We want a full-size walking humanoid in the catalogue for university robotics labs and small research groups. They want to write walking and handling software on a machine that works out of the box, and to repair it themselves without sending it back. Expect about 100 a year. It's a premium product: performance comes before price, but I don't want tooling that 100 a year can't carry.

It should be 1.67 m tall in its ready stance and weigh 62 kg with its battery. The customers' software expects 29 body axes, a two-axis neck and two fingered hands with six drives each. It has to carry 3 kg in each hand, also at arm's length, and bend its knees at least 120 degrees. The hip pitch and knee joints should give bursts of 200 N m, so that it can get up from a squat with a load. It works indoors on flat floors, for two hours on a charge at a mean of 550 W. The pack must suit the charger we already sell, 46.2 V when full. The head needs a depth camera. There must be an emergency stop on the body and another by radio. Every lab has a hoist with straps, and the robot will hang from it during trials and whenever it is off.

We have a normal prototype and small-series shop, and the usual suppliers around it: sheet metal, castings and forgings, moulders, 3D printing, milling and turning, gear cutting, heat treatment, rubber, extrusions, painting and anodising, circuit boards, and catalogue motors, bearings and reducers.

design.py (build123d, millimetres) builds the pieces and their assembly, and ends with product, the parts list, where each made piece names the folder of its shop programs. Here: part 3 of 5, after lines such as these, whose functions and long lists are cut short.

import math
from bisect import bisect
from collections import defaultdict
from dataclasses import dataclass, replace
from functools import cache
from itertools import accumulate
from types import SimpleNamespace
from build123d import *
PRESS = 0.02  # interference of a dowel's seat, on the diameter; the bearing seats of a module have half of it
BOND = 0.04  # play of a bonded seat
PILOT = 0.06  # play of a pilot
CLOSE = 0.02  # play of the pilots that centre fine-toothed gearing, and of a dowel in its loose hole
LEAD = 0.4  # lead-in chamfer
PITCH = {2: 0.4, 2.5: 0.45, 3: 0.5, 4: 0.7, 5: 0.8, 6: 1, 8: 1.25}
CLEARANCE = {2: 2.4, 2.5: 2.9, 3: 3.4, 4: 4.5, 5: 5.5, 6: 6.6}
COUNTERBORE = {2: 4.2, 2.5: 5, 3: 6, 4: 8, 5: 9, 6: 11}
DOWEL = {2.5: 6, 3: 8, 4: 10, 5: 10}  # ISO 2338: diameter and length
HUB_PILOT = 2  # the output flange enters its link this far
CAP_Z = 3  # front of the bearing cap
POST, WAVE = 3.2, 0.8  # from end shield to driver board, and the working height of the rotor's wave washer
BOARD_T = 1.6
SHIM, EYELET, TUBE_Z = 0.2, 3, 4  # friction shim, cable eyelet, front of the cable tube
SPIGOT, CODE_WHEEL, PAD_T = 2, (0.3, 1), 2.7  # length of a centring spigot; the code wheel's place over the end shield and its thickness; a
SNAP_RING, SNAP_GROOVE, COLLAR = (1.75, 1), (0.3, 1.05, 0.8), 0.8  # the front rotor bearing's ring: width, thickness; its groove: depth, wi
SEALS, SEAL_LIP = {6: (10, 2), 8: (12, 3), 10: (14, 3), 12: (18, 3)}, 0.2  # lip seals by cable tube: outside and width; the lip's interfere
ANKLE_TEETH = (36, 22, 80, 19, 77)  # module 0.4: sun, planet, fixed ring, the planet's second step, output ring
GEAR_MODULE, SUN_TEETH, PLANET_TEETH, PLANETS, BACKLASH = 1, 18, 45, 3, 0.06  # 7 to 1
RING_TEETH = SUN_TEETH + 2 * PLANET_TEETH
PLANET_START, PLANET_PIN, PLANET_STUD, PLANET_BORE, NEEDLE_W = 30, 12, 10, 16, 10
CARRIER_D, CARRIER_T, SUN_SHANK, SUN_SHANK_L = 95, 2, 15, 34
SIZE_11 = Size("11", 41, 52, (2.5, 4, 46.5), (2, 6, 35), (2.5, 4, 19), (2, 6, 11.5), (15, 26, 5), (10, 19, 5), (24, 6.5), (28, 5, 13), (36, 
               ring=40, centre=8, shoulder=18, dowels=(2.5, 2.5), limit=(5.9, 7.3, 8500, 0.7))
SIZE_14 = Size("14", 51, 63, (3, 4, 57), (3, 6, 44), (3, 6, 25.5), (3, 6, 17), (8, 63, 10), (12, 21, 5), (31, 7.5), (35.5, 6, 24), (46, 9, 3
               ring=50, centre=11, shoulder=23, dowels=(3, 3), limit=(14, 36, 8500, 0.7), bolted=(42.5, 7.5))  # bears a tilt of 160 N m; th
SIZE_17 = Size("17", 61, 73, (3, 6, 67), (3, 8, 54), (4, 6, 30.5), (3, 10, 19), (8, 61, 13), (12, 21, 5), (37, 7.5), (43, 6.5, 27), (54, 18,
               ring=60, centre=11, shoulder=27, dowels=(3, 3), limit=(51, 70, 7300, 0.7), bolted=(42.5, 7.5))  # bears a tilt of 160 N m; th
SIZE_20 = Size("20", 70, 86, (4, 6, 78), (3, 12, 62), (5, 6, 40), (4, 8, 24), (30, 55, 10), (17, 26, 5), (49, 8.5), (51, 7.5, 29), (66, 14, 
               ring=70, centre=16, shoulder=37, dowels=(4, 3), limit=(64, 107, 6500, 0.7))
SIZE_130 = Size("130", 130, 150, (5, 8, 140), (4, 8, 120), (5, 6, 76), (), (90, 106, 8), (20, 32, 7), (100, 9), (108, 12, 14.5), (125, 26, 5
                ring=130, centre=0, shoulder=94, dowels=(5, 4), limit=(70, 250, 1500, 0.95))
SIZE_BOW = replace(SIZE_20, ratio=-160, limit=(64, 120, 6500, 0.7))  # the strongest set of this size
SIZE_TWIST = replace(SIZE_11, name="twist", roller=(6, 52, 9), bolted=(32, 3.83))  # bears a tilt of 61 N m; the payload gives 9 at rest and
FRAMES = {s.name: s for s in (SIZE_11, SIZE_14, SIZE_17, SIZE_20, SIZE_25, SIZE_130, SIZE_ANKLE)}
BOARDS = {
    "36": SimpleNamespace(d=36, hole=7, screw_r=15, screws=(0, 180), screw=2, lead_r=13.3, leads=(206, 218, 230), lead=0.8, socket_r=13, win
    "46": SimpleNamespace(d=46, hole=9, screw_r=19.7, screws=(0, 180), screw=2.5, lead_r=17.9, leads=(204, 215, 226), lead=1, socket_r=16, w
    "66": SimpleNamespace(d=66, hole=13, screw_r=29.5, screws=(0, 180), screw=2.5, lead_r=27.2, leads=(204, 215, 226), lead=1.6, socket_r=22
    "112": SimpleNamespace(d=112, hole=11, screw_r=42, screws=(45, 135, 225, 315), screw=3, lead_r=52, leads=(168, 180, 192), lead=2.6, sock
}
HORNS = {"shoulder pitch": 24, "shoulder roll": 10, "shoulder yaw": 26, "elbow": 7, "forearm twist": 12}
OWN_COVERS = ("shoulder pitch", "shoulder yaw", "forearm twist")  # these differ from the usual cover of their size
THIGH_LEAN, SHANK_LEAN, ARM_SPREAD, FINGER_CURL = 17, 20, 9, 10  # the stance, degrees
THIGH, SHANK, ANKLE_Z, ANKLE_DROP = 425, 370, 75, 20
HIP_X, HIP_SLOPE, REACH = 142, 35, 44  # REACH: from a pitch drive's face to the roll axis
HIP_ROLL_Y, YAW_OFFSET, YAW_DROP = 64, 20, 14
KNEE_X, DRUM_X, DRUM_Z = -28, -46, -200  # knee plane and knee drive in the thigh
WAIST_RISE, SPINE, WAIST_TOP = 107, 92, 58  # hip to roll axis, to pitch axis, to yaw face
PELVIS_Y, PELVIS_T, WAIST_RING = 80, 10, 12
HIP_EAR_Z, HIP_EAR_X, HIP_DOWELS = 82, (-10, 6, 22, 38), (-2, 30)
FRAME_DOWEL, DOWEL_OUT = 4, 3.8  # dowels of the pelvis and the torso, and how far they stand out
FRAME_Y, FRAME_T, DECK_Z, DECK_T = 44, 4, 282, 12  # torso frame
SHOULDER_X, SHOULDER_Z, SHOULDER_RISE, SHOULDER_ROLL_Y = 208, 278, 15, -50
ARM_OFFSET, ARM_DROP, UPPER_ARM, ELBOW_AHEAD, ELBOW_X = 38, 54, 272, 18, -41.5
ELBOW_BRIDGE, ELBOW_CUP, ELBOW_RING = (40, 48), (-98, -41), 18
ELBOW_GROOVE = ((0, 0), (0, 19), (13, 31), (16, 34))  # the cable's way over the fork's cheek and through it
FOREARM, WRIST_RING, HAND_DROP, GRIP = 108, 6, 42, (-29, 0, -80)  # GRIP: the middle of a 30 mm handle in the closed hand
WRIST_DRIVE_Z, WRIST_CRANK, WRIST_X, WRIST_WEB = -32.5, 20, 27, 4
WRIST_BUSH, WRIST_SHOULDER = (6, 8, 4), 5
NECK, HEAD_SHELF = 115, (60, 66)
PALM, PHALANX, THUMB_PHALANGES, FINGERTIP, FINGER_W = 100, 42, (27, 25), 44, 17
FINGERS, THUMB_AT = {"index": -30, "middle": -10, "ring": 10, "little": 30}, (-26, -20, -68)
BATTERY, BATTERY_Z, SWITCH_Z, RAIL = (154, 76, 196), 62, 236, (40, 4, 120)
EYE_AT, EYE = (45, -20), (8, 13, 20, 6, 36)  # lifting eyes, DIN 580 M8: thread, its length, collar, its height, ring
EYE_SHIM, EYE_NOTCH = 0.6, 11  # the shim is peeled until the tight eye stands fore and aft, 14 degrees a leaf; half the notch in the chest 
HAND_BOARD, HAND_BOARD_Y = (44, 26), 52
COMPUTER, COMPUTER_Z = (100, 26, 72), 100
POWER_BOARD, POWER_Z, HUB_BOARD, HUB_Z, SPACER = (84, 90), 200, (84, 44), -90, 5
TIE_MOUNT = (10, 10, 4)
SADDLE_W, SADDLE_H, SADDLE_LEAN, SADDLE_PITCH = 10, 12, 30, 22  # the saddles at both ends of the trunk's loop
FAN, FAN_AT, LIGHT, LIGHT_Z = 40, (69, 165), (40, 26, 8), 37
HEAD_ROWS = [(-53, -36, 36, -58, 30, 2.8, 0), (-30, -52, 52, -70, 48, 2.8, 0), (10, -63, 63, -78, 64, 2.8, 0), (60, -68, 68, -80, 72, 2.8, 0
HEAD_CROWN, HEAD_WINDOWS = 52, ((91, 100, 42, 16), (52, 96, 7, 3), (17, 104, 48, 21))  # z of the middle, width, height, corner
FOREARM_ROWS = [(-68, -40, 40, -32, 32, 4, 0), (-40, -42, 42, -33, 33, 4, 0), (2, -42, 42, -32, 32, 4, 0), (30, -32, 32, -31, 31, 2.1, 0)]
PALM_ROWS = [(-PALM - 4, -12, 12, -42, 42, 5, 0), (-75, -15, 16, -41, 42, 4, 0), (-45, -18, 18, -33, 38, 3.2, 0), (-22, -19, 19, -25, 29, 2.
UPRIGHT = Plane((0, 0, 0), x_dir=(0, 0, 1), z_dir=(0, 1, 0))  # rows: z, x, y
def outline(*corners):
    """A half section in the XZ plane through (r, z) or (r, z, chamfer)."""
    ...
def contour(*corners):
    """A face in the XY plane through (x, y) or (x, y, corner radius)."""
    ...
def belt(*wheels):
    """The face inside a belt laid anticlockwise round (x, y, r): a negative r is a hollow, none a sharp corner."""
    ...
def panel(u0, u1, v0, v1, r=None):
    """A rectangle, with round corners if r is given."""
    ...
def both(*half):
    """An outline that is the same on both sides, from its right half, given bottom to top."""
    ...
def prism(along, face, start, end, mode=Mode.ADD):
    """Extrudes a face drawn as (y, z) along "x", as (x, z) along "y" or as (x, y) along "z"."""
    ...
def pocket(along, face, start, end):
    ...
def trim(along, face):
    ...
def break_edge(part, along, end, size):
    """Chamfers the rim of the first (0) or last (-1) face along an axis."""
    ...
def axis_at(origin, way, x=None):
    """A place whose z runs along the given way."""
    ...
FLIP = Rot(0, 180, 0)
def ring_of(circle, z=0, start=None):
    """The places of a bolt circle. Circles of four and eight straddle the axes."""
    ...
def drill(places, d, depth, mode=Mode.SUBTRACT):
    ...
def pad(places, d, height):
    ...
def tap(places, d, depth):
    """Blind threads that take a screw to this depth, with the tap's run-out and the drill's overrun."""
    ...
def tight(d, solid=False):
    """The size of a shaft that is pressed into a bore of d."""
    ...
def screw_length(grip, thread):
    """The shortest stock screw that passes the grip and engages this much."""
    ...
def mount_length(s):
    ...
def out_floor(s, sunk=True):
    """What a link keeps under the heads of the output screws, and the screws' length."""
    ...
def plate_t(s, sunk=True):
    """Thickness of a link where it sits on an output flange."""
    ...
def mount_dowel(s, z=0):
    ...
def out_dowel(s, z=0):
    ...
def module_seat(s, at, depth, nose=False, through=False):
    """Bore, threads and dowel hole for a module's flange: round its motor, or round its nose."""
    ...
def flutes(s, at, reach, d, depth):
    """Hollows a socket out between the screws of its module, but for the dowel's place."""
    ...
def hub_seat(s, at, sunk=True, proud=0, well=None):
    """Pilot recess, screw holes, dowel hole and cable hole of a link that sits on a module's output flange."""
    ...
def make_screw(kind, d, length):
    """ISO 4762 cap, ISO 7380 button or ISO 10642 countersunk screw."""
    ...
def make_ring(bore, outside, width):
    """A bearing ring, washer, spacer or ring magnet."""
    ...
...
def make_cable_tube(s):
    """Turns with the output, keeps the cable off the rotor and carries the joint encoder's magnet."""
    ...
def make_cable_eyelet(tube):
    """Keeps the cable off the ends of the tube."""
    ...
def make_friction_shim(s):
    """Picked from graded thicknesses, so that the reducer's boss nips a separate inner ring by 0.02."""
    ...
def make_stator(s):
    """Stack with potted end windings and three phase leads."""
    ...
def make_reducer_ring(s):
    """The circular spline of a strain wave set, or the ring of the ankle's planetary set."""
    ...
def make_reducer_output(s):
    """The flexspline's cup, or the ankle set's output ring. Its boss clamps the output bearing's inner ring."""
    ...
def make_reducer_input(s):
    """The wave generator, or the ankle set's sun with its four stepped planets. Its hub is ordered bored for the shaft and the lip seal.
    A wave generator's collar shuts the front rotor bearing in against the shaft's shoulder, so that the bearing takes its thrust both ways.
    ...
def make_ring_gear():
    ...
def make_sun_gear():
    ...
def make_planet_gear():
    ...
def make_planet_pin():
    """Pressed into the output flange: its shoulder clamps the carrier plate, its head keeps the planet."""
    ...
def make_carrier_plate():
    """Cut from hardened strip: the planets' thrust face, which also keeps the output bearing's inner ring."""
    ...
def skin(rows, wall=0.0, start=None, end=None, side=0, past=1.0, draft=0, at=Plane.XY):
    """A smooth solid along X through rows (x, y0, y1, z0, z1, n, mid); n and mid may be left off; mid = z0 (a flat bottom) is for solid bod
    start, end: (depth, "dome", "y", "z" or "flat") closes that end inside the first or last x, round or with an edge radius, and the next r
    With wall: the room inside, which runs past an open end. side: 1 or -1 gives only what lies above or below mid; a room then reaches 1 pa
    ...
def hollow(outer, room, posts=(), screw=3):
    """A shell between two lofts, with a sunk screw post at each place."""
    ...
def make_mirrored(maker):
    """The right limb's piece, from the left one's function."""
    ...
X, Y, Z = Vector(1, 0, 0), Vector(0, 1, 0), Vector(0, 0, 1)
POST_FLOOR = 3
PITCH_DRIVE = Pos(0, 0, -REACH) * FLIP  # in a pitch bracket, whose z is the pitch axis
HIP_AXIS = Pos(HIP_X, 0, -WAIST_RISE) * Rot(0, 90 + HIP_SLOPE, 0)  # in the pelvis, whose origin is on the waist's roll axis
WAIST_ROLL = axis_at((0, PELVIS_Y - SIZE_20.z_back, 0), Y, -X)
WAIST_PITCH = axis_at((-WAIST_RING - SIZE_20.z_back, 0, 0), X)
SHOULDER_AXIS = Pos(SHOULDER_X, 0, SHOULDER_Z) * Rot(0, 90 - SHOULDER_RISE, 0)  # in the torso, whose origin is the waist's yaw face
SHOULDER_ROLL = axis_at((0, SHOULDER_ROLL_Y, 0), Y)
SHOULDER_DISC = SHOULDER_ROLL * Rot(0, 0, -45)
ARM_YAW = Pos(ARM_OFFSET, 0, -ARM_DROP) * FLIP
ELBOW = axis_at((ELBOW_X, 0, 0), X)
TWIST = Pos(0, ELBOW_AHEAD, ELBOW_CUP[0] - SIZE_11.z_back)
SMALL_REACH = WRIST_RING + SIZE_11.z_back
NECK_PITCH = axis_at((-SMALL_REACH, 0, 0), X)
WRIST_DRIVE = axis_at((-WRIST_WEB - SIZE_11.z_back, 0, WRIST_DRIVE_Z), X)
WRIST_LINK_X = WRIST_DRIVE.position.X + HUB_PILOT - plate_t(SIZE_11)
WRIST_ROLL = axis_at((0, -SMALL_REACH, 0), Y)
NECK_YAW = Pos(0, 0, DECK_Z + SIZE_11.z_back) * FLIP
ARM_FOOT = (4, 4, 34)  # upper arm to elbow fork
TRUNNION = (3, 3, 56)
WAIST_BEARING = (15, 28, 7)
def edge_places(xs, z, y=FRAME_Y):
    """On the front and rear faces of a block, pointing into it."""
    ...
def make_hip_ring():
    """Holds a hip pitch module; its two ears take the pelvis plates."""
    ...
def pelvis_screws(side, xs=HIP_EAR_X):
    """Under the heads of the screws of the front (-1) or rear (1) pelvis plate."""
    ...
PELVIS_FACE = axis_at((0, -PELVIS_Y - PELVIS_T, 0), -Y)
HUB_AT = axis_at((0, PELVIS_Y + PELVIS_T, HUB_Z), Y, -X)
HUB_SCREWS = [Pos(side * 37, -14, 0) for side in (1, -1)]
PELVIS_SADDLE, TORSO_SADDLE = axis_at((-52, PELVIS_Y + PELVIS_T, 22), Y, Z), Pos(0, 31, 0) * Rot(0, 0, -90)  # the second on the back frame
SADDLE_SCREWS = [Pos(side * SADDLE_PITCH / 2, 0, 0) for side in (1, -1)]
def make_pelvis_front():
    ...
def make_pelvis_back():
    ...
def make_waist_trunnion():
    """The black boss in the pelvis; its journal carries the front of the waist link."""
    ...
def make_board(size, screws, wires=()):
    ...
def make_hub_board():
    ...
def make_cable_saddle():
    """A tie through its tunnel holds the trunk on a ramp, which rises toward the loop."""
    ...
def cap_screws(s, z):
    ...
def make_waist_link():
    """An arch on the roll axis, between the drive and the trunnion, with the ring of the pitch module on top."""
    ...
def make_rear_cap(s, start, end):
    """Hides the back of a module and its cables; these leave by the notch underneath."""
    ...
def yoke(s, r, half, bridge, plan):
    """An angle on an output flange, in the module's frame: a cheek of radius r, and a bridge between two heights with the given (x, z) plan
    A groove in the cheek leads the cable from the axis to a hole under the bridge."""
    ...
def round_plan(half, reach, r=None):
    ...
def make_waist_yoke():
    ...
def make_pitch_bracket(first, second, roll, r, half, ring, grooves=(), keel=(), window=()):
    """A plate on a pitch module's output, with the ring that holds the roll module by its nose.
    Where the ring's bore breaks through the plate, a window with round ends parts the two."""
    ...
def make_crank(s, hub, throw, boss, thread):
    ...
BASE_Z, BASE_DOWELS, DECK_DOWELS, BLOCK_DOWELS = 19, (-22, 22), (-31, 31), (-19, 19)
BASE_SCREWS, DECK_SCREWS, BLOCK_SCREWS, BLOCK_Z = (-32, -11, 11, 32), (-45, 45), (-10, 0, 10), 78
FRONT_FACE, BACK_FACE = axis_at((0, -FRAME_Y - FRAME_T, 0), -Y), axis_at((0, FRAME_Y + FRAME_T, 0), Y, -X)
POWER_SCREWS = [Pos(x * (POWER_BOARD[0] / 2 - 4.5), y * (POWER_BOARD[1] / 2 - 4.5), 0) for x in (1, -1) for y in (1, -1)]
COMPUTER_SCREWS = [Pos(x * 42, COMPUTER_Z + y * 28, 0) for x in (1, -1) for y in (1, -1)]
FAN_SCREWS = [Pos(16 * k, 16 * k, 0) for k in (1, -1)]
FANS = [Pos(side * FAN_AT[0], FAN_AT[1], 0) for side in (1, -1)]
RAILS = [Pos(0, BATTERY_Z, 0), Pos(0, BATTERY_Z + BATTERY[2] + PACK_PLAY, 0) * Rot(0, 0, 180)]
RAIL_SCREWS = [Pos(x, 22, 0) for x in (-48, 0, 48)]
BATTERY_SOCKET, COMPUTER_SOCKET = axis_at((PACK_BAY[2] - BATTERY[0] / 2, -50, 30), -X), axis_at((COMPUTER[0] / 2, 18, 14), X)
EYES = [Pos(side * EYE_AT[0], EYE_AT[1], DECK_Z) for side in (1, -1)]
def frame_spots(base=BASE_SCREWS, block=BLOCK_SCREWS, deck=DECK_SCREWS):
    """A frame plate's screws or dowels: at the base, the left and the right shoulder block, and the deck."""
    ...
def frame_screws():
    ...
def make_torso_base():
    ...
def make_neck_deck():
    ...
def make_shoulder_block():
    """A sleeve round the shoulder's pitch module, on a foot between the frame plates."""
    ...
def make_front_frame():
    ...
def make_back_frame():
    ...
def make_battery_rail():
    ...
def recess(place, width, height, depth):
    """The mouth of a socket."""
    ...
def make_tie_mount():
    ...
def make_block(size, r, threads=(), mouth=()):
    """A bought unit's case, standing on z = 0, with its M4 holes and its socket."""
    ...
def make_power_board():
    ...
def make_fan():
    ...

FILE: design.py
# ---------------------------------------------------------------- neck and head
HEAD_SCREWS = {side: [axis_at((x, side * 30, sum(HEAD_SHELF) / 2), Y * side) for x in (-22, 22)] for side in (1, -1)}
CAMERA, CAMERA_Y, CAMERA_Z = (90, 25, 25), -50, 75  # right behind the upper window
CAMERA_SOCKET = axis_at((-12, CAMERA[1] / 2, 14), Y)
CAMERA_SCREWS = [Pos(x, CAMERA_Y + 4, CAMERA_Z) for x in (-7, 7)]


def make_neck():
    s, floor = SIZE_11, plate_t(SIZE_11, False) - HUB_PILOT
    with BuildPart() as neck:
        prism("x", belt(*both((16, -HUB_PILOT), (16, floor), (40, 40, -30), (40, 72, -30), (0, NECK, 26.5))), -21, 21)
        trim("y", contour(*both((21, -HUB_PILOT), (21, 60, 20), (WRIST_RING, 80, 12), (WRIST_RING, NECK + 30))))
        pocket("y", contour(*both((13.5, floor, 4.2), (13.5, 56, 13))), -20, 20)
        hub_seat(s, FLIP, sunk=False)
        module_seat(s, Pos(0, 0, NECK) * NECK_PITCH, 2 * WRIST_RING)
    return neck.part


def make_head_bracket():
    """The shelf that carries the camera and both halves of the head."""
    here, nose, near, far = NECK_PITCH.inverse(), CAMERA_Y - 5, SMALL_REACH - 12, SMALL_REACH + 12
    with BuildPart() as bracket:
        yoke(SIZE_11, 16, 30, HEAD_SHELF, contour((-30, HUB_PILOT), (30, HUB_PILOT), (30, 76, 6), (-30, 76, 6), (-30, far, 3), (nose, far, 3), (nose, near, 3), (-30, near, 3)))
        prism("y", panel(nose, nose + 18, near, far, 3), HEAD_SHELF[1], CAMERA_Z)
        tap([here * p * FLIP for side in (1, -1) for p in HEAD_SCREWS[side]], 3, 5)
        drill([here * p * FLIP for p in CAMERA_SCREWS], CLEARANCE[3], CAMERA_Z - HEAD_SHELF[0])
        drill([here * Pos(-12, 14, HEAD_SHELF[0])], 10.5, 6)
    return bracket.part


def make_head_shell(side):
    """The face (-1) or the back of the head (1): an open frame with three windows."""
    ends = dict(start=(10, "flat"), end=(HEAD_CROWN, "dome"), side=side, at=UPRIGHT)
    with BuildPart() as shell:
        hollow(skin(HEAD_ROWS, **ends), skin(HEAD_ROWS, 3, **ends), HEAD_SCREWS[side])
        with BuildSketch(Plane.XZ):
            for z, width, height, corner in HEAD_WINDOWS:
                with Locations((0, z)):
                    RectangleRounded(width, height, corner)
            with Locations((-35, -36), (35, -36)):
                Circle(2.5)
        extrude(amount=100, both=True, mode=Mode.SUBTRACT)
        pocket("z", panel(-24, 24, -46, 70, 8), -60, -20)
    return shell.part


def make_camera():
    with BuildPart() as camera:
        prism("y", panel(-CAMERA[0] / 2, CAMERA[0] / 2, 0, CAMERA[2], 10), -CAMERA[1] / 2, CAMERA[1] / 2)
        drill([axis_at((x, -CAMERA[1] / 2, CAMERA[2] / 2), Y) for x in (-30, -8, 20, 33)], 9, 1)
        drill([Pos(p.position.X, 4, 0) for p in CAMERA_SCREWS], 3, 8)
    return camera.part


# ---------------------------------------------------------------- arm
def make_shoulder_bracket():
    return make_pitch_bracket(SIZE_17, SIZE_17, SHOULDER_ROLL, 31, 31, 17.5)


DISC_SCREWS, DISC_T = (2.5, 4, 58), 1.5
GUARD_SCREWS = [Pos(ARM_OFFSET + 22, y, plate_t(SIZE_14) - ARM_DROP - HUB_PILOT) for y in (-10, 10)]


def make_shoulder_yoke():
    """From the roll output in front, down and outward, to the yaw output."""
    back, low = SHOULDER_ROLL_Y + HUB_PILOT, -ARM_DROP - HUB_PILOT
    front, top, r = back - plate_t(SIZE_17) - 1, low + plate_t(SIZE_14), SIZE_14.flange / 2
    with BuildPart() as part:
        prism("y", belt((0, 0, 36), (0, -42.5, -6.2), (ARM_OFFSET - r, top), (ARM_OFFSET - r, low), (ARM_OFFSET + 20, low), (ARM_OFFSET + 20, top)), front, back)
        break_edge(part, Axis.Y, 0, 1)
        prism("z", belt((ARM_OFFSET - r, back), (ARM_OFFSET + 20, back), (ARM_OFFSET, 0, r)), low, top)
        hub_seat(SIZE_17, SHOULDER_DISC, proud=1)
        hub_seat(SIZE_14, ARM_YAW)
        pocket("y", belt((0, 0, 3), (ARM_OFFSET, -ARM_OFFSET, 3)), front, front + 6)
        pocket("y", belt((ARM_OFFSET - 5, 5 - ARM_OFFSET, 3), (ARM_OFFSET, -ARM_OFFSET, 3)), front, back)
        drill([SHOULDER_DISC * p for p in ring_of(DISC_SCREWS, front - SHOULDER_ROLL_Y)], DISC_SCREWS[0], back - front)
        drill([p * FLIP for p in GUARD_SCREWS], 3, top - low)
    return part.part


def make_shoulder_guard():
    """The black hood outside the roll module, over the cable's way into the yaw module."""
    seat, r, inner = GUARD_SCREWS[0].position.Z, SIZE_14.flange / 2 - 0.5, ARM_OFFSET + 5
    bodies = []
    for wall in (0, 2):
        with BuildPart() as body:
            prism("y", contour((inner - wall, seat - wall), (ARM_OFFSET + r + 1, seat - wall), (ARM_OFFSET + r + 1, seat + 10 - 1.4 * wall), (inner + 8, seat + 30 - wall, 8), (inner - wall, seat + 30 - wall)), -r, r)
            trim("z", Pos(ARM_OFFSET, 0) * Face(Wire.make_circle(r - wall)))
        bodies.append(body.part)
    with BuildPart() as guard:
        hollow(*bodies, GUARD_SCREWS)
    return guard.part


def make_shoulder_disc():
    """The spoked plate over the roll screws and the cable."""
    with BuildPart() as disc:
        with BuildSketch():
            Circle(34.5)
            with PolarLocations(20, 10):
                SlotOverall(10, 2.5, mode=Mode.SUBTRACT)
        extrude(amount=DISC_T)
        drill(ring_of(DISC_SCREWS), CLEARANCE[DISC_SCREWS[0]], DISC_T)
    return disc.part


def make_upper_arm():
    """A tapered tube round the yaw module, in that module's frame."""
    s, end = SIZE_14, UPPER_ARM - ARM_DROP - ELBOW_BRIDGE[1]
    bore, r = s.body / 2 + 0.1, s.flange / 2
    with BuildPart() as arm:
        revolve(outline((bore, s.z_back, 0.5), (r, s.z_back, LEAD), (r, s.z_back + 10), (28.5, s.z_back + 14), (28.5, 78), (24.5, end - 24), (25.5, end - 12), (30, end - 2), (30, end, LEAD), (10 - PILOT / 2, end), (10 - PILOT / 2, end + 2, LEAD),
                        (7, end + 2, LEAD), (7, end - 6), (22.5, end - 6), (22.5, end - 30), (bore, 88)), Axis.Z)
        tap(ring_of(s.mount, s.z_back), s.mount[0], mount_length(s) - s.z_back + s.z_front)
        drill([mount_dowel(s, s.z_back)], s.dowels[1] + CLOSE, s.dowels[1])
        drill(ring_of(ARM_FOOT, end - 6), ARM_FOOT[0], 6)
        pocket("y", panel(-11, 11, 76, 112, 6.5), 10, 40)  # reaches the sockets
    return arm.part


ARM_SEAT = ELBOW.inverse() * Pos(0, ELBOW_AHEAD, ELBOW_BRIDGE[0])


def make_elbow_fork():
    """In the elbow module's frame. The axis lies ahead of the arm, so that the elbow folds."""
    s, low, top, y0, y1 = SIZE_14, *ELBOW_BRIDGE, ELBOW_AHEAD - 30, ELBOW_AHEAD + 30
    floor = HUB_PILOT - plate_t(s)
    with BuildPart() as fork:
        prism("z", belt((0, 0, 29), (y1, low - 10), (y1, top), (y0, top), (y0 - 8, 35, -8)), floor, HUB_PILOT)
        prism("y", contour((y0, HUB_PILOT), (y1, HUB_PILOT), (y1, 80, 24), (y0, 80, 24)), low, top)
        for edge, inward in ((floor, 13), (80, -7)):
            pocket("x", contour((top - 6, edge), (top, edge), (top, edge + inward)), -50, 50)
        hub_seat(s, Pos())
        for a, b, end in zip(ELBOW_GROOVE, ELBOW_GROOVE[1:], (floor + 4, floor + 4, HUB_PILOT)):
            pocket("z", belt((*a, 2.75), (*b, 2.75)), floor, end)
        drill([ARM_SEAT], 20, top - low)
        drill([ARM_SEAT * p for p in ring_of(ARM_FOOT)], CLEARANCE[4], top - low)
        drill([ARM_SEAT * p for p in ring_of(ARM_FOOT)], COUNTERBORE[4], 4)
    return fork.part


def make_elbow_link():
    """A ring round the elbow module over a cup for the forearm's twist module."""
    s, (low, top), inner = SIZE_14, ELBOW_CUP, ELBOW_X + SIZE_14.z_back
    with BuildPart() as link:
        prism("x", belt((0, 0, 32), (2, top + 4.4, -4.4), (0, top), (0, top - 2), (36, top - 2), (36, top + 8)), inner, ELBOW_RING)
        pad([Pos(0, ELBOW_AHEAD, low)], 58, top - low)
        module_seat(s, ELBOW, ELBOW_RING - inner)
        tap([ELBOW * p * FLIP for p in cap_screws(s, ELBOW_RING - ELBOW_X)], 3, 5)
        module_seat(SIZE_TWIST, TWIST, top - low - 3)
        flutes(SIZE_11, TWIST, 27, 26, top - low - 3)
        pocket("x", panel(ELBOW_AHEAD - 14, ELBOW_AHEAD + 14, top - 20, top - 4, 4.5), 10, 30)
    return link.part


def make_elbow_cap():
    return make_rear_cap(SIZE_14, ELBOW_RING - ELBOW_X, 54 - ELBOW_X)


FOREARM_SCREWS = [axis_at((x, -17, -1), -Y) for x in (-17, 17)]


def make_forearm_frame():
    """A plate on the twist output, a ring for the wrist's pitch module, and the wrist's fork, whose bridge stands back from the swing of the hand."""
    s, wrist, cheek = SIZE_11, -FOREARM, (WRIST_X + 0.25, WRIST_X + WRIST_SHOULDER - 0.25)
    low, top, ring = HUB_PILOT - plate_t(s, False), WRIST_DRIVE_Z - 26.5, (0, WRIST_DRIVE_Z, 26.5)
    with BuildPart() as frame:
        prism("x", belt((0, wrist, 7), (15, wrist + 14, -10), (20, wrist + 38), (20, top), (9, top), (3, wrist + 30, 10)), -cheek[1], cheek[1])
        pocket("y", panel(-cheek[0], cheek[0], wrist - 20, wrist + 38, 6.5), -10, 25)
        pocket("x", panel(-10, 9, wrist, top), -cheek[0], cheek[0])
        prism("x", belt((17, low), (-17, low), ring, (20, top), ring), -WRIST_WEB, WRIST_WEB)
        prism("z", panel(-24, 24, -17, 17, 4), low, HUB_PILOT)
        hub_seat(s, Pos(), sunk=False)
        pocket("x", panel(-6.2, 6.2, WRIST_DRIVE_Z, low, 2.6), -WRIST_WEB, WRIST_WEB)  # lets the cable out
        for turn in (Rot(), Rot(0, 0, 180)):
            module_seat(s, turn * WRIST_DRIVE, 2 * WRIST_WEB, through=True)
            tap([turn * p * FLIP for p in FOREARM_SCREWS], 3, 5)
        drill([axis_at((-cheek[1], 0, wrist), X)], WRIST_BUSH[1], 2 * cheek[1])
    return frame.part


def make_forearm_shell():
    """Front and back are the same piece; the sides are open for the crank and the plugs."""
    with BuildPart() as shell:
        hollow(skin(FOREARM_ROWS, side=-1, at=UPRIGHT), skin(FOREARM_ROWS, 2, side=-1, at=UPRIGHT), FOREARM_SCREWS)
        pocket("x", panel(-27, 27, -100, -6, 14), -50, 50)
        drill([Pos(0, 0, CAP_Z - 0.5)], SIZE_TWIST.flange + 1.5, 5)  # the posts clear the twist bearing
        for x in (-22, 22):
            pocket("y", belt((x, -34, 2.5), (x, -18, 2.5)), -40, -20)
            drill([axis_at((x, -20, -60), -Y)], 4, 20)
    return shell.part


def make_wrist_ring():
    """Holds the roll module, whose axis is z. It swings about y in the forearm's fork; one arm takes the link, the other a cable tie."""
    s, t = SIZE_11, WRIST_RING
    with BuildPart() as ring:
        prism("z", belt((0, 0, 26.5), (t, WRIST_X), (-t, WRIST_X), (0, 0, 26.5), (-t, -WRIST_X), (t, -WRIST_X)), -t, t)
        for side in (1, -1):
            prism("y", panel(-t, t, t, WRIST_CRANK + 11), *sorted((side * (s.body / 2 + 1), side * WRIST_X)))
        pad([axis_at((0, WRIST_X, WRIST_CRANK), Y)], 10, -WRIST_LINK_X - WRIST_X)
        tap([axis_at((0, -WRIST_LINK_X, WRIST_CRANK), -Y)], 5, 6)
        drill([axis_at((0, -WRIST_X, 0), Y)], 5, 2 * WRIST_X)
        module_seat(s, Pos(0, 0, -SMALL_REACH), 2 * t)
    return ring.part


def make_wrist_crank():
    return make_crank(SIZE_11, 14, WRIST_CRANK, 5, 5)


def make_wrist_link():
    length = FOREARM + WRIST_DRIVE_Z
    with BuildPart() as link:
        prism("z", belt(*both((0, 0, 6.5), (14, 10, -10), (14, length - 10, -10), (0, length, 6.5))), 0, WRIST_BUSH[2])
        drill([Pos(0, y, 0) for y in (0, length)], *WRIST_BUSH[1:])
    return link.part


def make_shoulder_screw():
    r, top = (WRIST_BUSH[0] - 0.03) / 2, WRIST_SHOULDER + 1.8
    with BuildPart() as screw:
        revolve(outline((0, -6), (2.5, -6), (2.5, 0), (r, 0), (r, WRIST_SHOULDER), (5, WRIST_SHOULDER), (5, top, 0.4), (0, top)), Axis.Z)
        with BuildSketch(Plane.XY.offset(top)):
            RegularPolygon(1.5, 6, major_radius=False)
        extrude(amount=-2, mode=Mode.SUBTRACT)
    return screw.part


HAND_SCREWS = (3, 4, 28)
HAND_BOARD_AT = axis_at((0, HAND_BOARD_Y, HUB_PILOT - plate_t(SIZE_11)), -Z)
HAND_BOARD_SCREWS, HAND_SOCKETS = [Pos(side * 17.5, -7, 0) for side in (1, -1)], {"J1": (-13, 7.5), "J2": (13, 7.5)}


def make_hand_board():
    return make_board(HAND_BOARD, HAND_BOARD_SCREWS)


def make_hand_bracket():
    s, seat = SIZE_11, WRIST_ROLL.inverse() * Pos(0, 0, -HAND_DROP)
    with BuildPart() as bracket:
        yoke(s, 29, 30, (HAND_DROP - 5, HAND_DROP), round_plan(30, SMALL_REACH, 20))
        prism("z", contour(*both((30, HAND_DROP), (24, HAND_DROP + 24, 10))), HUB_PILOT - plate_t(s), -0.5)
        drill([HAND_BOARD_AT * p * FLIP for p in HAND_BOARD_SCREWS], 3, 4)
        for side in (1, -1):
            pocket("z", panel(*sorted((side * 15, side * 45)), -40, 30, 6.5), -2, HUB_PILOT)
        pocket("z", panel(-10, 10, -12, 12, 2.6), HUB_PILOT - plate_t(s), HUB_PILOT - plate_t(s) + 1)  # the sunk field round the screws
        drill([seat], 15, 5)
        drill([seat * p for p in ring_of(HAND_SCREWS)], CLEARANCE[3], 5)
    return bracket.part


# ---------------------------------------------------------------- hand, a bought unit
def knuckle_socket(place):
    """The slot and the pin holes in which the next phalanx turns."""
    drill([place * axis_at((0, -4.2, 0), Y)], 19, 8.4)
    drill([place * axis_at((0, -7, 0), Y)], 4.1, 14)


def phalanx_root():
    pad([axis_at((0, -6.8, 0), Y)], 4, 13.6)
    prism("y", belt((0, 0, 6), (0, -14, 6)), -4, 4)


def make_palm():
    x, y, z = THUMB_AT
    with BuildPart() as palm:
        add(skin(PALM_ROWS, at=UPRIGHT))
        pocket("z", panel(-30, 30, -60, 60), -PALM - 10, -PALM + 11)
        for finger in FINGERS.values():
            prism("y", belt((0, -PALM, 7), (0, -PALM + 12, 7)), finger - FINGER_W / 2, finger + FINGER_W / 2)
            knuckle_socket(Pos(0, finger, -PALM))
        prism("z", belt((x, y, 9), (-6, y + 6, 12)), z + 22.2, z + 36)
        drill([Pos(x, y, z + 22)], 6.1, 9)
        drill([p * FLIP for p in ring_of(HAND_SCREWS)], 3, 8)
        recess(Pos(), 10, 4.6, 5)
    return palm.part


def make_thumb_base():
    with BuildPart() as base:
        prism("y", belt((0, 0, 7), (7, 22), (-7, 22)), -FINGER_W / 2, FINGER_W / 2)
        pad([Pos(0, 0, 22)], 6, 8)
        knuckle_socket(Pos())
    return base.part

def make_phalanx(length):
    with BuildPart() as phalanx:
        prism("y", belt((0, -length, 7), (5, -13, 3), (-5, -13, 3)), -FINGER_W / 2, FINGER_W / 2)
        fillet([e for f in phalanx.faces().filter_by(Axis.Y) for e in f.edges()], 2)
        phalanx_root()
        knuckle_socket(Pos(0, 0, -length))
    return phalanx.part


def make_fingertip():
    with BuildPart() as tip:
        prism("y", belt((-5, 6 - FINGERTIP, 6), (1, -22, 7), (3, -14.5, 4.5), (-3, -14.5, 4.5)), -FINGER_W / 2, FINGER_W / 2)
        fillet([e for f in tip.faces().filter_by(Axis.Y) for e in f.edges()], 4)
        phalanx_root()
    return tip.part


# ---------------------------------------------------------------- bill of pieces
BRIGHT, BLACK, GREY, SILVER, MATT = "polished aluminium", "#1d1d20 paint", "#5d6167 paint", "#b4bac2 paint", "black plastic"
ALLOY, PLATE, NYLON, MOULDED = "aluminium 7075-T6", "aluminium 6061-T6", "PA12", "PC-ABS V0"
STEEL, PIN_STEEL, RACE_STEEL = "alloy steel 42CrMo4", "stainless steel 420", "bearing steel 100Cr6"
PIECES, SHAPES, MODULES, MOUNTS, PLACES, BODIES = {}, {}, {}, {}, defaultdict(list), defaultdict(list, pelvis=[])
JOINS, JOINTS, COUPLES, LOOPS, DRIVES, HARNESSES, TOOLS = [], [], [], [], [], [], []


def xyz(v):
    return [round(c, 4) + 0.0 for c in v]


def point(place, *at):
    return xyz((place * Pos(*at)).position)


def way(place, *along):
    return xyz((place * Pos(*along)).position - place.position)


def made(name, material, finish, maker, *sizes, **more):
    if name not in PIECES:
        PIECES[name] = {"folder": name.lower().replace(" ", "_"), "material": material, "finish": finish, **more}
        SHAPES[name] = maker(*sizes)
    return name


def bought(name, sold_as, maker, *sizes, **more):
    if name not in PIECES:
        PIECES[name] = {"bought": sold_as, **more}
        SHAPES[name] = maker(*sizes)
    return name


def copy_of(piece, place, body):
    PLACES[piece].append(place)
    BODIES[body].append(f"{piece}-{len(PLACES[piece])}")
    return BODIES[body][-1]


def copies(piece):
    return [place * SHAPES[piece] for place in PLACES[piece]]


class Bench:
    """The steps by which the product, or a group of it, goes together."""

    def __init__(self, name=None):
        self.name, self.steps = name, []

    def bring(self, names, place, side, travel):
        self.steps.append({"put": names, "from": way(place, *side), "travel": travel})

    def fit(self, piece, place, body, side=(0, 0, 1), travel=60, **joins):
        """Puts one copy in from that side of its own frame; press=, glue= and the like name what it is joined to."""
        name = copy_of(piece, place, body)
        self.bring([name], place, side, travel)
        JOINS.extend([name, other, how] for how, other in joins.items())
        return name

    def tie_mount(self, name, place, body, on):
        piece = bought("Tie mount", "self-adhesive cable tie mount 10 x 10", make_tie_mount, material="nylon", finish="black plastic")
        MOUNTS[name] = self.fit(piece, place, body, travel=6, glue=on), place * Pos(0, 0, TIE_MOUNT[2])

    def link(self, piece, place, body, mount, side=(0, 0, 1), travel=60):
        """Puts in a link with the tie mount that is stuck on it beforehand."""
        group = Bench(f"{body} with its tie mount")
        name = group.fit(piece, place, body)
        group.tie_mount(body, mount, body, name)
        self.take(group, place, Vector(side) * travel)
        return name

    def screws(self, places, body, d, length, kind="ISO4762", well=0):
        label = {"ISO4762": "Cap", "ISO7380": "Button", "ISO10642": "Countersunk"}[kind]
        piece = bought(f"{label} screw M{d}x{length}", f"{kind} M{d}x{length}", make_screw, kind, d, length, finish="blackened steel")
        names = [copy_of(piece, place, body) for place in places]
        self.bring(names, places[0], (0, 0, 1), length + d + 2 + well)
        return names

    def dowel(self, place, body, d, out, into):
        """Presses a dowel into a face; the place points into the metal."""
        self.fit(bought(f"Dowel {d}", f"ISO2338 {d}x{DOWEL[d]}", make_dowel, d), place * Pos(0, 0, -out), body, (0, 0, -1), DOWEL[d], press=into)

    def edge_dowels(self, frame, body, into, *where):
        for place in edge_places(*where):
            self.dowel(frame * place, body, FRAME_DOWEL, DOWEL_OUT, into)

    def bearing(self, name, sold_as, sizes, place, outer, inner, side=(0, 0, 1), travel=50, **more):
        """Both rings of a bearing, on their two bodies."""
        split, rings = race_split(sizes), []
        for part, body, span in (("outer", outer, (split + 0.2, sizes[1])), ("inner", inner, (sizes[0], split))):
            rings.append(copy_of(bought(f"{name} {part} ring", sold_as, make_ring, *span, sizes[2], **more), place, body))
        self.bring(rings, place, side, travel)
        return rings

    def take(self, group, place, *moves):
        """Brings in a group that was built aside; the moves lead from its place outward."""
        self.steps.append({"group": group.name, "steps": group.steps})
        self.steps.append({"put": [f"@{group.name}"], "path": [way(place, *move) for move in moves]})


def hinge(name, on, moves, place, span=None, axis=(0, 0, 1), **more):
    JOINTS.append({"name": name, "type": "hinge", "on": on, "moves": moves, "at": point(place), "axis": way(place, *axis), **({"range": list(span)} if span else {}), **more})


BALL_BEARINGS = {(10, 19, 5): 6800, (12, 21, 5): 6801, (17, 26, 5): 6803, (20, 32, 7): 6804, (15, 28, 7): 6902}


def needle_bearing(bore, outside, width):
    """A drawn cup is oversize until its seat closes it."""
    return bought(f"Needle bearing {bore}", f"needle bearing HK{bore}{width}, {bore} x {outside} x {width}", make_ring, bore, outside + 2 * PRESS, width, material="bearing steel", finish="steel")


def plain_bush(bore, outside, width):
    """A wrapped bush is oversize until its seat closes it."""
    return bought(f"Bush {bore}", f"composite bush {bore} x {outside} x {width}", make_ring, bore, tight(outside), width, material="steel-backed bronze and PTFE", finish="bronze")


def build_motor(name, s, at, fixed, spin):
    """A motor in its housing: the front bearing locates the rotor both ways, and a wave washer preloads the rear one."""
    motor, level = Bench(f"{name} motor"), lambda z: at * Pos(0, 0, z)
    own = lambda piece, maker: made(f"{piece} {s.name}", ALLOY, BRIGHT, maker, s)
    ball, (bore, outside, width) = (f"Bearing {BALL_BEARINGS[s.ball]}", f"BEARING {BALL_BEARINGS[s.ball]}", s.ball), s.ball
    sold_as = f"frameless torque motor {s.motor[0]} x {s.motor[1]}, 48 V, {s.torque[0]} N m, peak {s.torque[1]} N m"
    housing = motor.fit(own("Motor housing", make_motor_housing), at, fixed)
    first = motor.bearing(*ball, level(s.z_ball), fixed, spin)
    clip = bought(f"Snap ring {outside}", f"bore snap ring SB {outside} x {SNAP_RING[1]}, a circlip without lugs", make_snap_ring, outside, material="spring steel", finish="blackened steel", flexible=True)
    motor.fit(clip, level(s.z_ball + width), fixed, snap=housing)
    stator = motor.fit(bought(f"Motor stator {s.name}", sold_as, make_stator, s, material="laminated steel and copper", finish="copper"), level(s.z_stack), fixed, glue=housing)
    shaft = motor.fit(own("Rotor shaft", make_rotor_shaft), at, spin, press=first[1])
    rotor = motor.fit(bought(f"Motor rotor {s.name}", sold_as, make_ring, s.motor[4], s.motor[3] - 1, s.motor[1], material="steel ring with neodymium magnets", finish="nickel"), level(s.z_stack), spin, glue=shaft)
    second = motor.bearing(*ball, level(s.z_rear_ball), fixed, spin)
    washer = bought(f"Wave washer {outside}", f"wave spring washer for a {outside} mm bearing, 30 N at {WAVE} mm", make_ring, outside - 3.6, outside - 0.4, WAVE, material="spring steel", finish="blackened steel", grams=0.2)
    motor.fit(washer, level(s.z_rear_ball + width), fixed, travel=20)
    shield = motor.fit(own("End shield", make_end_shield), at, fixed, press=housing)
    JOINS.extend([[first[0], housing, "press"], [second[1], shaft, "press"]])
    wheel = bought(f"Code wheel {bore}", f"reflective optical code wheel {bore + 8} x {bore} x {CODE_WHEEL[1]}, with index", make_ring, bore + BOND, bore + 8, CODE_WHEEL[1], material="aluminium", finish="chrome")
    motor.fit(wheel, level(s.z_end + CODE_WHEEL[0]), spin, glue=shaft)
    if BOARDS[s.board].pad:
        motor.fit(bought(f"Thermal pad {s.board}", "self-adhesive soft silicone thermal gap pad, 6 W/mK", make_thermal_pad, s, material="silicone", finish="grey rubber"), level(s.z_end), fixed, travel=20, glue=shield)
    return motor, stator, rotor, shaft


def build_module(name, s, at, out, fixed, moving):
    """One actuator, built aside as a group. Its housing lies at "at" on the body "fixed", its output at "out" on "moving".
    The rotor's encoder is optical, so that the joint's magnet is the only one near the board."""
    clock = way(at.inverse() * out, 1, 0, 0)
    turn = math.degrees(math.atan2(clock[1], clock[0]))
    bench, spin, b, front, frame = Bench(f"{name} module"), f"{name} rotor", BOARDS[s.board], (0, 0, -1), FRAMES[s.frame]
    level = lambda z: at * Pos(0, 0, z)
    own = lambda piece, maker, finish=BRIGHT, material=ALLOY: made(f"{piece} {s.name}", material, finish, maker, s)
    steel, paint, rear = dict(material="bearing steel", finish="steel"), SILVER if s is SIZE_17 else BLACK, level(s.z_web - frame.z_web)
    motor, stator, rotor, shaft = build_motor(name, frame, rear, fixed, spin)

    if s.bolted:
        case, nose = bench.fit(own("Gear case", make_bolted_case) if s.flanged else own("Gear case", make_gear_case, paint), at, fixed), Bench(f"{name} output")
        sold_as = "sealed bolted crossed roller bearing {} x {} x {} for a strain wave unit, roller circle {}, static {} kN".format(*s.roller, *s.bolted)
        threads = [thread for holes in inner_threads(s) for thread in tapped(*holes)]
        flange = copy_of(bought(f"Roller bearing {s.name} inner ring", sold_as, make_bolted_inner, s, threads=threads, **steel), out, moving)
        race = copy_of(bought(f"Roller bearing {s.name} outer ring", sold_as, make_bolted_outer, s, material="bearing steel", finish="blackened steel" if s.flanged else "steel"), at, fixed)
        nose.bring([race, flange], at, front, 30)
    else:
        case, nose = bench.fit(own("Gear case", make_gear_case, paint), at, fixed), Bench(f"{name} output") if s.nose else bench
        seat = nose.fit(own("Bearing housing", make_bearing_housing, paint), at, fixed) if s.nose else case
        roller = nose.bearing(f"Roller bearing {s.name}", "sealed crossed roller bearing {} x {} x {}".format(*s.roller), s.roller, level(s.z_roller), fixed, moving, front, **steel)
        flange = nose.fit(own("Output flange", make_output_flange), out, moving, front, press=roller[1])
        JOINS.append([roller[0], seat, "press"])
    nose.dowel(out * out_dowel(s), moving, s.dowels[0], s.dowels[0], flange)
    planets = []
    seal = bought(f"Lip seal {s.tube}", "rotary shaft seal G {} x {} x {}, springless, NBR".format(s.tube, *SEALS[s.tube]), make_lip_seal, s.tube, material="rubber NBR", finish="black rubber")
    if s is SIZE_130:
        motor.fit(seal, level(s.z_seal), spin, front, press=shaft)
        inlet = motor.fit(made("Sun gear", STEEL, "steel", make_sun_gear), level(s.z_ring) * Rot(0, 0, PLANET_START + s.ratio * turn), spin, front, press=shaft)
        bench.fit(made("Carrier plate", "spring steel", "steel", make_carrier_plate), out * Pos(0, 0, s.z_boss), moving)
        bench.screws([out * p for p in carrier_screws(s.z_boss + CARRIER_T)], moving, 4, 8)
        ring = bench.fit(made("Ring gear", STEEL, "steel", make_ring_gear), level(s.z_ring), fixed)
        for k, place in enumerate(out * p * Rot(0, 0, -turn * RING_TEETH / PLANET_TEETH) for p in planet_ring(s.z_boss + CARRIER_T)):
            body = f"{name} planet {k + 1}"
            gear = bench.fit(made("Planet gear", STEEL, "steel", make_planet_gear), place * Pos(0, 0, 0.2), body)
            bench.fit(needle_bearing(PLANET_PIN, PLANET_BORE, NEEDLE_W), place * Pos(0, 0, 0.2), body, press=gear)
            bench.fit(made("Planet pin", RACE_STEEL, "steel", make_planet_pin), place, moving, press=flange)
            planets.append((body, gear, place))
        outlet = planets[0][1]
    else:
        if s.ratio < 0:
            series = "short hollow cup set" if s is SIZE_11 else "high-torque hollow cup set"
            sold_as, parts = f"strain wave reducer, {series} {s.frame}, {-s.ratio} to 1, repeated peak {s.limit[1]} N m", ("Flexspline", "Circular spline", "Wave generator")
        else:
            sold_as = "compound planetary reducer set, {} to 1, module 0.4: sun {}, planets {} on fixed ring {}, their steps {} on output ring {}".format(s.ratio, *ANKLE_TEETH)
            parts = ("Planetary output", "Planetary ring", "Planetary input")
        parts = [f"{part} {s.frame}" + " slow" * (s is SIZE_BOW) for part in parts]
        inlet = motor.fit(bought(parts[2], sold_as, make_reducer_input, frame, **steel), level(s.z_ring), spin, front, press=shaft)
        motor.fit(seal, level(s.z_seal), spin, front, 20, press=inlet)
        shim = bought(f"Friction shim {s.frame}", "diamond-coated friction shim, friction 0.6, graded in steps of 0.02", make_friction_shim, frame, material="spring steel", finish="nickel")
        if s.nose:
            nose.fit(shim, out * Pos(0, 0, s.z_race - SHIM), moving)
            nose.fit(own("Clamp plate", make_clamp_plate), out * Pos(0, 0, s.z_race), moving)
        nose.fit(shim, out * Pos(0, 0, s.z_boss - SHIM), moving)
        outlet = nose.fit(bought(parts[0], sold_as, make_reducer_output, frame, **steel), out * Pos(0, 0, s.z_boss), moving)
        nose.screws([out * p for p in boss_ring(s, s.z_boss + boss_grip(s)[0])], moving, s.boss[0], boss_grip(s)[1])
        ring = bench.fit(bought(parts[1], sold_as, make_reducer_ring, frame, **steel), level(s.z_ring), fixed)
    bench.take(motor, at, (0, 0, 40))
    close_case = lambda: bench.screws([at * p * FLIP for p in case_ring(s, s.z_case)], fixed, s.case[0], case_length(s))
    if s.flanged or s.nose:
        close_case()
    if nose is not bench:
        bench.take(nose, at, (0, 0, -50))
    if not s.bolted:
        bench.fit(own("Bearing cap", make_bearing_cap, paint), level(CAP_Z), fixed, front)
    if s.flanged:
        bench.screws([at * p * FLIP for p in race_screws(s, s.z_front)], fixed, s.mount[0], race_length(s))
    elif s.nose:
        d, length, head = nose_screw(s)
        bench.screws([at * p * FLIP for p in nose_ring(s, head)], fixed, d, length)
    else:
        close_case()
    like = frame if s.z_top == frame.z_top else s
    tube = bench.fit(made(f"Cable tube {like.name}", "stainless steel 304", "steel", make_cable_tube, like), level(TUBE_Z), moving, front, 110, glue=flange)
    board = bench.fit(made(f"Driver board {s.board}", "FR4", "green", make_driver_board, s), level(s.z_board), fixed, solder=stator)
    magnet = bought(f"Encoder magnet {s.tube}", f"encoder ring magnet {s.tube + 5} x {s.tube} x 1.5, N52", make_ring, s.tube + BOND, s.tube + 5, 1.5, material="neodymium magnet", finish="nickel", grams=round(0.088 * (s.tube + 2.5), 1))
    target = bench.fit(magnet, level(s.z_top + 1.8), moving, glue=tube)
    eyelet = made(f"Cable eyelet {s.tube}", NYLON, MATT, make_cable_eyelet, s.tube)
    bench.fit(eyelet, level(s.z_top + 3.3), moving, travel=15, glue=target)
    bench.fit(eyelet, level(TUBE_Z) * FLIP, moving, travel=15, glue=flange)
    joint = name.split(" ", 1)[1]
    horn = HORNS.get(joint, 0)
    cover = bench.fit(made(f"Driver cover {joint if joint in OWN_COVERS else s.frame}", NYLON, MATT, make_driver_cover, frame, horn), rear, fixed)
    bench.screws([at * p for p in board_screws(s, s.z_top + 2.4)], fixed, b.screw, screw_length(2.4 + BOARD_T, 1.5 * b.screw))
    MODULES[name] = SimpleNamespace(name=name, s=s, at=at, out=out, bench=bench, fixed=fixed, moving=moving, spin=spin, motor=[stator, rotor], inlet=inlet, outlet=outlet,
                                    ring=ring, planets=planets, board=board, case=case, cover=cover, horn=horn)
    return MODULES[name]


def gearing(m, joint, sense):
    """Lets a module's rotor and planets follow a joint; sense is 1 if that turns the output about the module's z."""
    hinge(m.spin, m.fixed, m.spin, m.at)
    COUPLES.append({"follows": m.spin, "drive": joint, "ratio": sense * m.s.ratio, "between": [m.inlet, m.outlet], "planet" if m.planets else "unit": True})
    for body, gear, place in m.planets:
        hinge(body, m.moving, body, place)
        COUPLES.append({"follows": body, "drive": joint, "ratio": -sense * RING_TEETH / PLANET_TEETH, "between": [gear, m.ring], "planet": True})


def drive(joint, m, peak, speed, lever=1, **more):
    """The controller's limits of torque and speed, as far as the motor gives and the gearing bears them."""
    (average, repeated, rpm, efficiency), ratio = m.s.limit, abs(m.s.ratio)
    rated, most = (round(lever * min(torque * ratio * efficiency, borne), 1) for torque, borne in zip(m.s.torque, (average, repeated)))
    DRIVES.append({"joint": joint, "by": m.motor, "rated": rated, "peak": min(peak, most), "speed": min(speed, round(6 * rpm / ratio)), "brake": False, **more})


def axis(m, parent, span, peak, speed, about):
    """The joint that a module turns directly; its angle counts about the end of the module's axis that is nearer to about."""
    # The controller keeps the range; there are no metal stops
    along = 1 if Vector(way(m.at, 0, 0, 1)).dot(Vector(about)) > 0 else -1
    hinge(m.name, parent, m.moving if parent == m.fixed else m.fixed, m.at, span, (0, 0, along))
    gearing(m, m.name, along if parent == m.fixed else -along)
    drive(m.name, m, peak, speed)


def mount(bench, m, nose=False):
    """Slides a module into its link, nose first or motor first, and bolts its flange."""
    s = m.s
    m.bench.dowel(m.at * (mount_dowel(s, s.z_front) if nose else mount_dowel(s, s.z_back) * FLIP), m.fixed, s.dowels[1], s.dowels[1] - 0.2, m.case)
    bench.take(m.bench, m.at, (0, 0, s.z_front + 30 if nose else s.z_back - s.z_cover - m.horn - 10))
    places = [m.at * p for p in ring_of(s.mount, s.z_back)] if nose else [m.at * p * FLIP for p in ring_of(s.mount, s.z_front)]
    return bench.screws(places, m.fixed, s.mount[0], mount_length(s))[-1]


def bolt_output(bench, m, sunk=True, well=0):
    floor, length = out_floor(m.s, sunk)
    return bench.screws([m.out * FLIP * p for p in ring_of(m.s.out, floor)], m.moving, m.s.out[0], length, well=well)[-1]


# ---------------------------------------------------------------- the stance
class Side:
    """Turns places on the left into places on this side."""

    def __init__(self, name):
        self.name, self.sign = name, 1 if name == "left" else -1

    def __call__(self, place):
        own = Plane(place)
        flip = lambda v: Vector(self.sign * v.X, v.Y, v.Z)
        return Location(Plane(flip(own.origin), x_dir=flip(own.x_dir) * self.sign, z_dir=flip(own.z_dir)))

    def turned(self, place):
        """For a piece that is its own mirror image front to back."""
        return self(place) * Rot(0, 0, 90 - 90 * self.sign)

    def body(self, name):
        return f"{self.name} {name}"

    def handed(self, name, material, finish, maker):
        return made(f"{self.name.title()} {name}", material, finish, *((maker,) if self.sign > 0 else (make_mirrored, maker)))

    def module(self, name, s, at, out, fixed, moving):
        return build_module(self.body(name), s, self(at), self(out), fixed, moving)


def leg_frames(pelvis):
    """The left leg's links: the sloping hip turns about all three axes to lean the thigh straight forward."""
    hip, down = pelvis * HIP_AXIS, Vector(way(Rot(-THIGH_LEAN, 0, 0), 0, 0, -1000)).normalized()
    pitch = math.degrees(math.atan2(down.Y, down.dot(Plane(hip).x_dir)))
    bracket = hip * Rot(0, 0, pitch)
    block = axis_at(hip.position, -down, down.cross(Plane(bracket).y_dir))
    thigh = Pos((block * Pos(YAW_OFFSET, 0, 0)).position) * Rot(-THIGH_LEAN, 0, 0)
    shank = thigh * Pos(KNEE_X, 0, -THIGH) * Rot(THIGH_LEAN + SHANK_LEAN, 0, 0)
    cross = shank * Pos(0, 0, -SHANK) * Rot(-SHANK_LEAN, 0, 0)
    roll = math.degrees(math.asin(Plane(hip).z_dir.dot(down))) - HIP_SLOPE
    yaw = math.degrees(math.asin(Plane(block).y_dir.X))
    return SimpleNamespace(hip=hip, bracket=bracket, block=block, thigh=thigh, shank=shank, cross=cross, foot=cross * Pos(0, 0, -ANKLE_DROP), pitch=pitch, roll=roll, yaw=yaw)


def span(low, high, now):
    """A range that counts from upright standing, as seen from the stance."""
    return round(low - now, 1), round(high - now, 1)


LEFT, RIGHT = Side("left"), Side("right")
PELVIS = Pos(0, 0, ANKLE_Z - leg_frames(Pos()).cross.position.Z)
LEG = leg_frames(PELVIS)
WAIST = PELVIS * Pos(0, 0, SPINE)
TORSO = WAIST * Pos(0, 0, WAIST_TOP)
NECK_AT = TORSO * Pos(NECK_YAW.position)
HEAD_AT = NECK_AT * Pos(0, 0, NECK)
SHOULDER = TORSO * SHOULDER_AXIS
ARM = Pos(SHOULDER.position) * Rot(0, -ARM_SPREAD, 0)
ELBOW_AT = ARM * Pos(ARM_OFFSET, -ELBOW_AHEAD, -UPPER_ARM)
WRIST_AT = ELBOW_AT * TWIST * Pos(0, 0, -FOREARM)
HAND = WRIST_AT * Pos(0, 0, -HAND_DROP)
BELOW, AHEAD = (0, 0, -1), (0, -1, 0)


def tapped(places, d, depth=8):
    return [{"male": False, "d": d, "pitch": PITCH[d], "from": point(p), "to": point(p, 0, 0, depth)} for p in places]


def on_floor(places):
    return [p * Pos(0, 0, POST_FLOOR) for p in places]


def fit_cover(bench, piece, place, body, comes, screws, length=8):
    bench.fit(piece, place, body, comes, 150)
    bench.screws(on_floor(screws), body, 3, length)


def fit_board(bench, piece, place, screws, body):
    """A board on spacers."""
    spacer = bought("Board spacer", f"nylon spacer sleeve 3.2 x 6 x {SPACER}", make_ring, 3.2, 6, SPACER, material="nylon", finish="white plastic")
    bench.bring([copy_of(spacer, place * p, body) for p in screws], place, (0, 0, 1), 20)
    board = bench.fit(piece, place * Pos(0, 0, SPACER), body)
    bench.screws([place * p * Pos(0, 0, SPACER + BOARD_T) for p in screws], body, 3, 10)
    return board


def fit_saddle(bench, place, body):
    saddle = bench.fit(made("Cable saddle", NYLON, MATT, make_cable_saddle), place, body, travel=20)
    bench.screws(on_floor([place * p for p in SADDLE_SCREWS]), body, 3, 6, "ISO7380")
    MOUNTS[f"{body} saddle"] = saddle, place * Pos(0, 0, SADDLE_H) * Rot(0, -SADDLE_LEAN, 0)


def fit_pivot(bench, piece, place, body, length, thread):
    bench.fit(piece, place, body, BELOW, length + 5)
    close_pin(bench, place, body, length, thread)


def close_pin(bench, place, body, length, thread):
    washer = bought(f"Large washer M{thread}", f"large washer ISO 7093 M{thread}", make_ring, thread + 0.4, 3 * thread, 1.5, material="steel", finish="zinc steel")
    bench.fit(washer, place * Pos(0, 0, length), body, travel=10)
    bench.screws([place * Pos(0, 0, length + 1.5)], body, thread, 10, "ISO7380")


# ---------------------------------------------------------------- pelvis, waist and torso
def build_waist(robot):
    roll = build_module("waist roll", SIZE_20, PELVIS * WAIST_ROLL, PELVIS * WAIST_ROLL, "pelvis", "waist link")
    pitch = build_module("waist pitch", SIZE_BOW, WAIST * WAIST_PITCH, WAIST * WAIST_PITCH, "waist link", "waist yoke")
    yaw = build_module("waist yaw", SIZE_20, TORSO, TORSO * Rot(0, 0, 90), "torso", "waist yoke")
    robot.fit(made("Pelvis back", ALLOY, BLACK, make_pelvis_back), PELVIS, "pelvis")
    mount(robot, roll)
    arch = Bench("waist arch")
    link = arch.fit(made("Waist link", ALLOY, BRIGHT, make_waist_link), PELVIS, "waist link")
    arch.tie_mount("waist link", PELVIS * axis_at((4, -17, 33), -Z, -X), "waist link", link)
    rings = arch.bearing("Bearing 6902", "BEARING 6902", WAIST_BEARING, PELVIS * axis_at((0, 2 - PELVIS_Y, 0), Y), "waist link", "pelvis", BELOW)
    robot.take(arch, PELVIS, (0, -60, 0))
    bolt_output(robot, roll, sunk=False)
    for side in (LEFT, RIGHT):
        hip = Bench(side.body("hip ring"))
        place = side.turned(LEG.hip * PITCH_DRIVE)
        hip.edge_dowels(place, "pelvis", hip.fit(made("Hip ring", ALLOY, BLACK, make_hip_ring), place, "pelvis"), HIP_DOWELS, HIP_EAR_Z, PELVIS_Y)
        mount(hip, side.module("hip pitch", SIZE_130, LEG.hip * PITCH_DRIVE, LEG.bracket * PITCH_DRIVE, "pelvis", side.body("hip bracket")))
        robot.take(hip, side(LEG.hip), (0, -5, 0), (0, 0, 80))
        robot.screws([PELVIS * p for p in pelvis_screws(1) if p.position.X * side.sign > 0], "pelvis", 5, 12)
    robot.fit(made("Pelvis front", ALLOY, BRIGHT, make_pelvis_front), PELVIS, "pelvis", AHEAD)
    robot.screws([PELVIS * p for p in pelvis_screws(-1)], "pelvis", 5, 12)
    robot.fit(made("Waist trunnion", ALLOY, BLACK, make_waist_trunnion), PELVIS * PELVIS_FACE, "pelvis", press=rings[1])
    robot.screws([PELVIS * PELVIS_FACE * p for p in ring_of(TRUNNION, 2, 90)], "pelvis", 3, 8)
    JOINS.append([rings[0], link, "press"])
    fit_board(robot, made("Hub board", "FR4", "green", make_hub_board), PELVIS * HUB_AT, HUB_SCREWS, "pelvis")
    fit_saddle(robot, PELVIS * PELVIS_SADDLE, "pelvis")
    mount(robot, pitch)
    top = Bench("waist top")
    top.edge_dowels(TORSO, "torso", top.fit(made("Torso base", ALLOY, BRIGHT, make_torso_base), TORSO, "torso"), BASE_DOWELS, BASE_Z)
    mount(top, yaw, nose=True)
    top.link(made("Waist yoke", ALLOY, BRIGHT, make_waist_yoke), pitch.out, "waist yoke", pitch.out * axis_at((0, 29, HUB_PILOT - plate_t(SIZE_20) / 2), -Z, -Y), AHEAD)
    bolt_output(top, yaw)
    robot.take(top, WAIST, (-6, 0, 0), (0, 0, 110))
    bolt_output(robot, pitch)
    axis(roll, "pelvis", (-16, 16), 110, 460, Y)
    axis(pitch, "waist link", (-48, 78), 120, 460, X)  # with both payloads a full bow asks 86 N m if the arms hang; at arm's length 40 degrees ask 115, and the controller stops there
    axis(yaw, "waist yoke", (-47, 47), 110, 460, Z)
    wire_waist(robot)

def build_torso(robot):
    front, back = TORSO * FRONT_FACE, TORSO * BACK_FACE
    panel_group = Bench("front frame")
    plate = panel_group.fit(made("Front frame", PLATE, BLACK, make_front_frame), front, "torso")
    holes = [Pos(0, -COMPUTER_Z, 0) * p for p in COMPUTER_SCREWS]
    computer = bought("Motion computer", "embedded computer 18 to 60 V, 25 W, four-port 10BASE-T1S card, GMSL2 camera input, Wi-Fi", make_block, COMPUTER, 6, holes, (COMPUTER_SOCKET, 16.5, 8.5, 7), material="aluminium", finish="dark grey paint", grams=320, threads=tapped(holes, 4))
    panel_group.fit(computer, front * Pos(0, COMPUTER_Z, 0), "torso")
    panel_group.screws([front * p * Pos(0, 0, -FRAME_T) * FLIP for p in COMPUTER_SCREWS], "torso", 4, 10)
    fit_board(panel_group, made("Power board", "FR4", "green", make_power_board), front * Pos(0, POWER_Z, 0), POWER_SCREWS, "torso")
    for fan in FANS:
        panel_group.fit(bought("Fan", "fan 40 x 10, 48 V 1.5 W", make_fan, material="plastic", finish="black plastic", grams=14), front * fan, "torso")
        panel_group.screws([front * fan * p * Pos(0, 0, 10) for p in FAN_SCREWS], "torso", 3, 14)
    light = bought("Status light", "LED light bar 48 V 0.5 W, self-adhesive", make_block, LIGHT, 3, material="polycarbonate", finish="#a070f0 plastic", grams=9)
    panel_group.fit(light, front * Pos(0, LIGHT_Z, 0), "torso", glue=plate)
    panel_group.tie_mount("front frame", front * Pos(-59, 100, 0) * Rot(0, 0, -90), "torso", plate)
    robot.take(panel_group, front, (0, 0, 60))
    at_base, *at_blocks, at_deck = ([front * p for p in spots] for spots in frame_spots())
    robot.screws(at_base, "torso", 4, 10, "ISO7380")
    for side, screws in zip((LEFT, RIGHT), at_blocks):
        block, place = Bench(side.body("shoulder block")), side(SHOULDER * PITCH_DRIVE)
        block.edge_dowels(place, "torso", block.fit(made("Shoulder block", ALLOY, BRIGHT, make_shoulder_block), place, "torso"), BLOCK_DOWELS, BLOCK_Z)
        mount(block, side.module("shoulder pitch", SIZE_17, SHOULDER * PITCH_DRIVE, SHOULDER * PITCH_DRIVE, "torso", side.body("shoulder bracket")))
        robot.take(block, TORSO, (0, 100, 0))
        robot.screws(screws, "torso", 4, 10, "ISO7380")
    deck = Bench("neck deck")
    deck.edge_dowels(TORSO, "torso", deck.fit(made("Neck deck", ALLOY, BLACK, make_neck_deck), TORSO, "torso"), DECK_DOWELS, DECK_Z - DECK_T / 2)
    thread = [{"male": True, "d": EYE[0], "pitch": PITCH[EYE[0]], "from": [0, 0, 0], "to": [0, 0, -EYE[1]]}]
    for place in EYES:
        shim = bought("Eye shim", "laminated shim washer 8.4 x 20 x 1.5, peeled in leaves of 0.05", make_ring, EYE[0] + 0.4, EYE[2], EYE_SHIM, material="stainless steel", finish="steel")
        deck.fit(shim, TORSO * place, "torso", travel=20)
        deck.fit(bought("Lifting eye", "eye bolt DIN 580 M8, 140 kg", make_eye_bolt, material="steel C15E", finish="blackened steel", threads=thread), TORSO * place * Pos(0, 0, EYE_SHIM), "torso", travel=20)
    mount(deck, build_module("neck yaw", SIZE_11, TORSO * NECK_YAW, TORSO * NECK_YAW, "torso", "neck"))
    robot.take(deck, TORSO, (0, 100, 0))
    robot.screws(at_deck, "torso", 4, 10, "ISO7380")
    robot.fit(made("Back frame", PLATE, BLACK, make_back_frame), back, "torso")
    robot.screws([back * p for p in frame_screws()], "torso", 4, 10, "ISO7380")
    fit_saddle(robot, back * TORSO_SADDLE, "torso")
    for rail in RAILS:
        robot.fit(made("Battery rail", "aluminium 6063-T6", "aluminium", make_battery_rail), back * rail, "torso")
        robot.screws([back * rail * p * Pos(0, 0, RAIL[1]) for p in RAIL_SCREWS], "torso", 4, 8, "ISO10642")
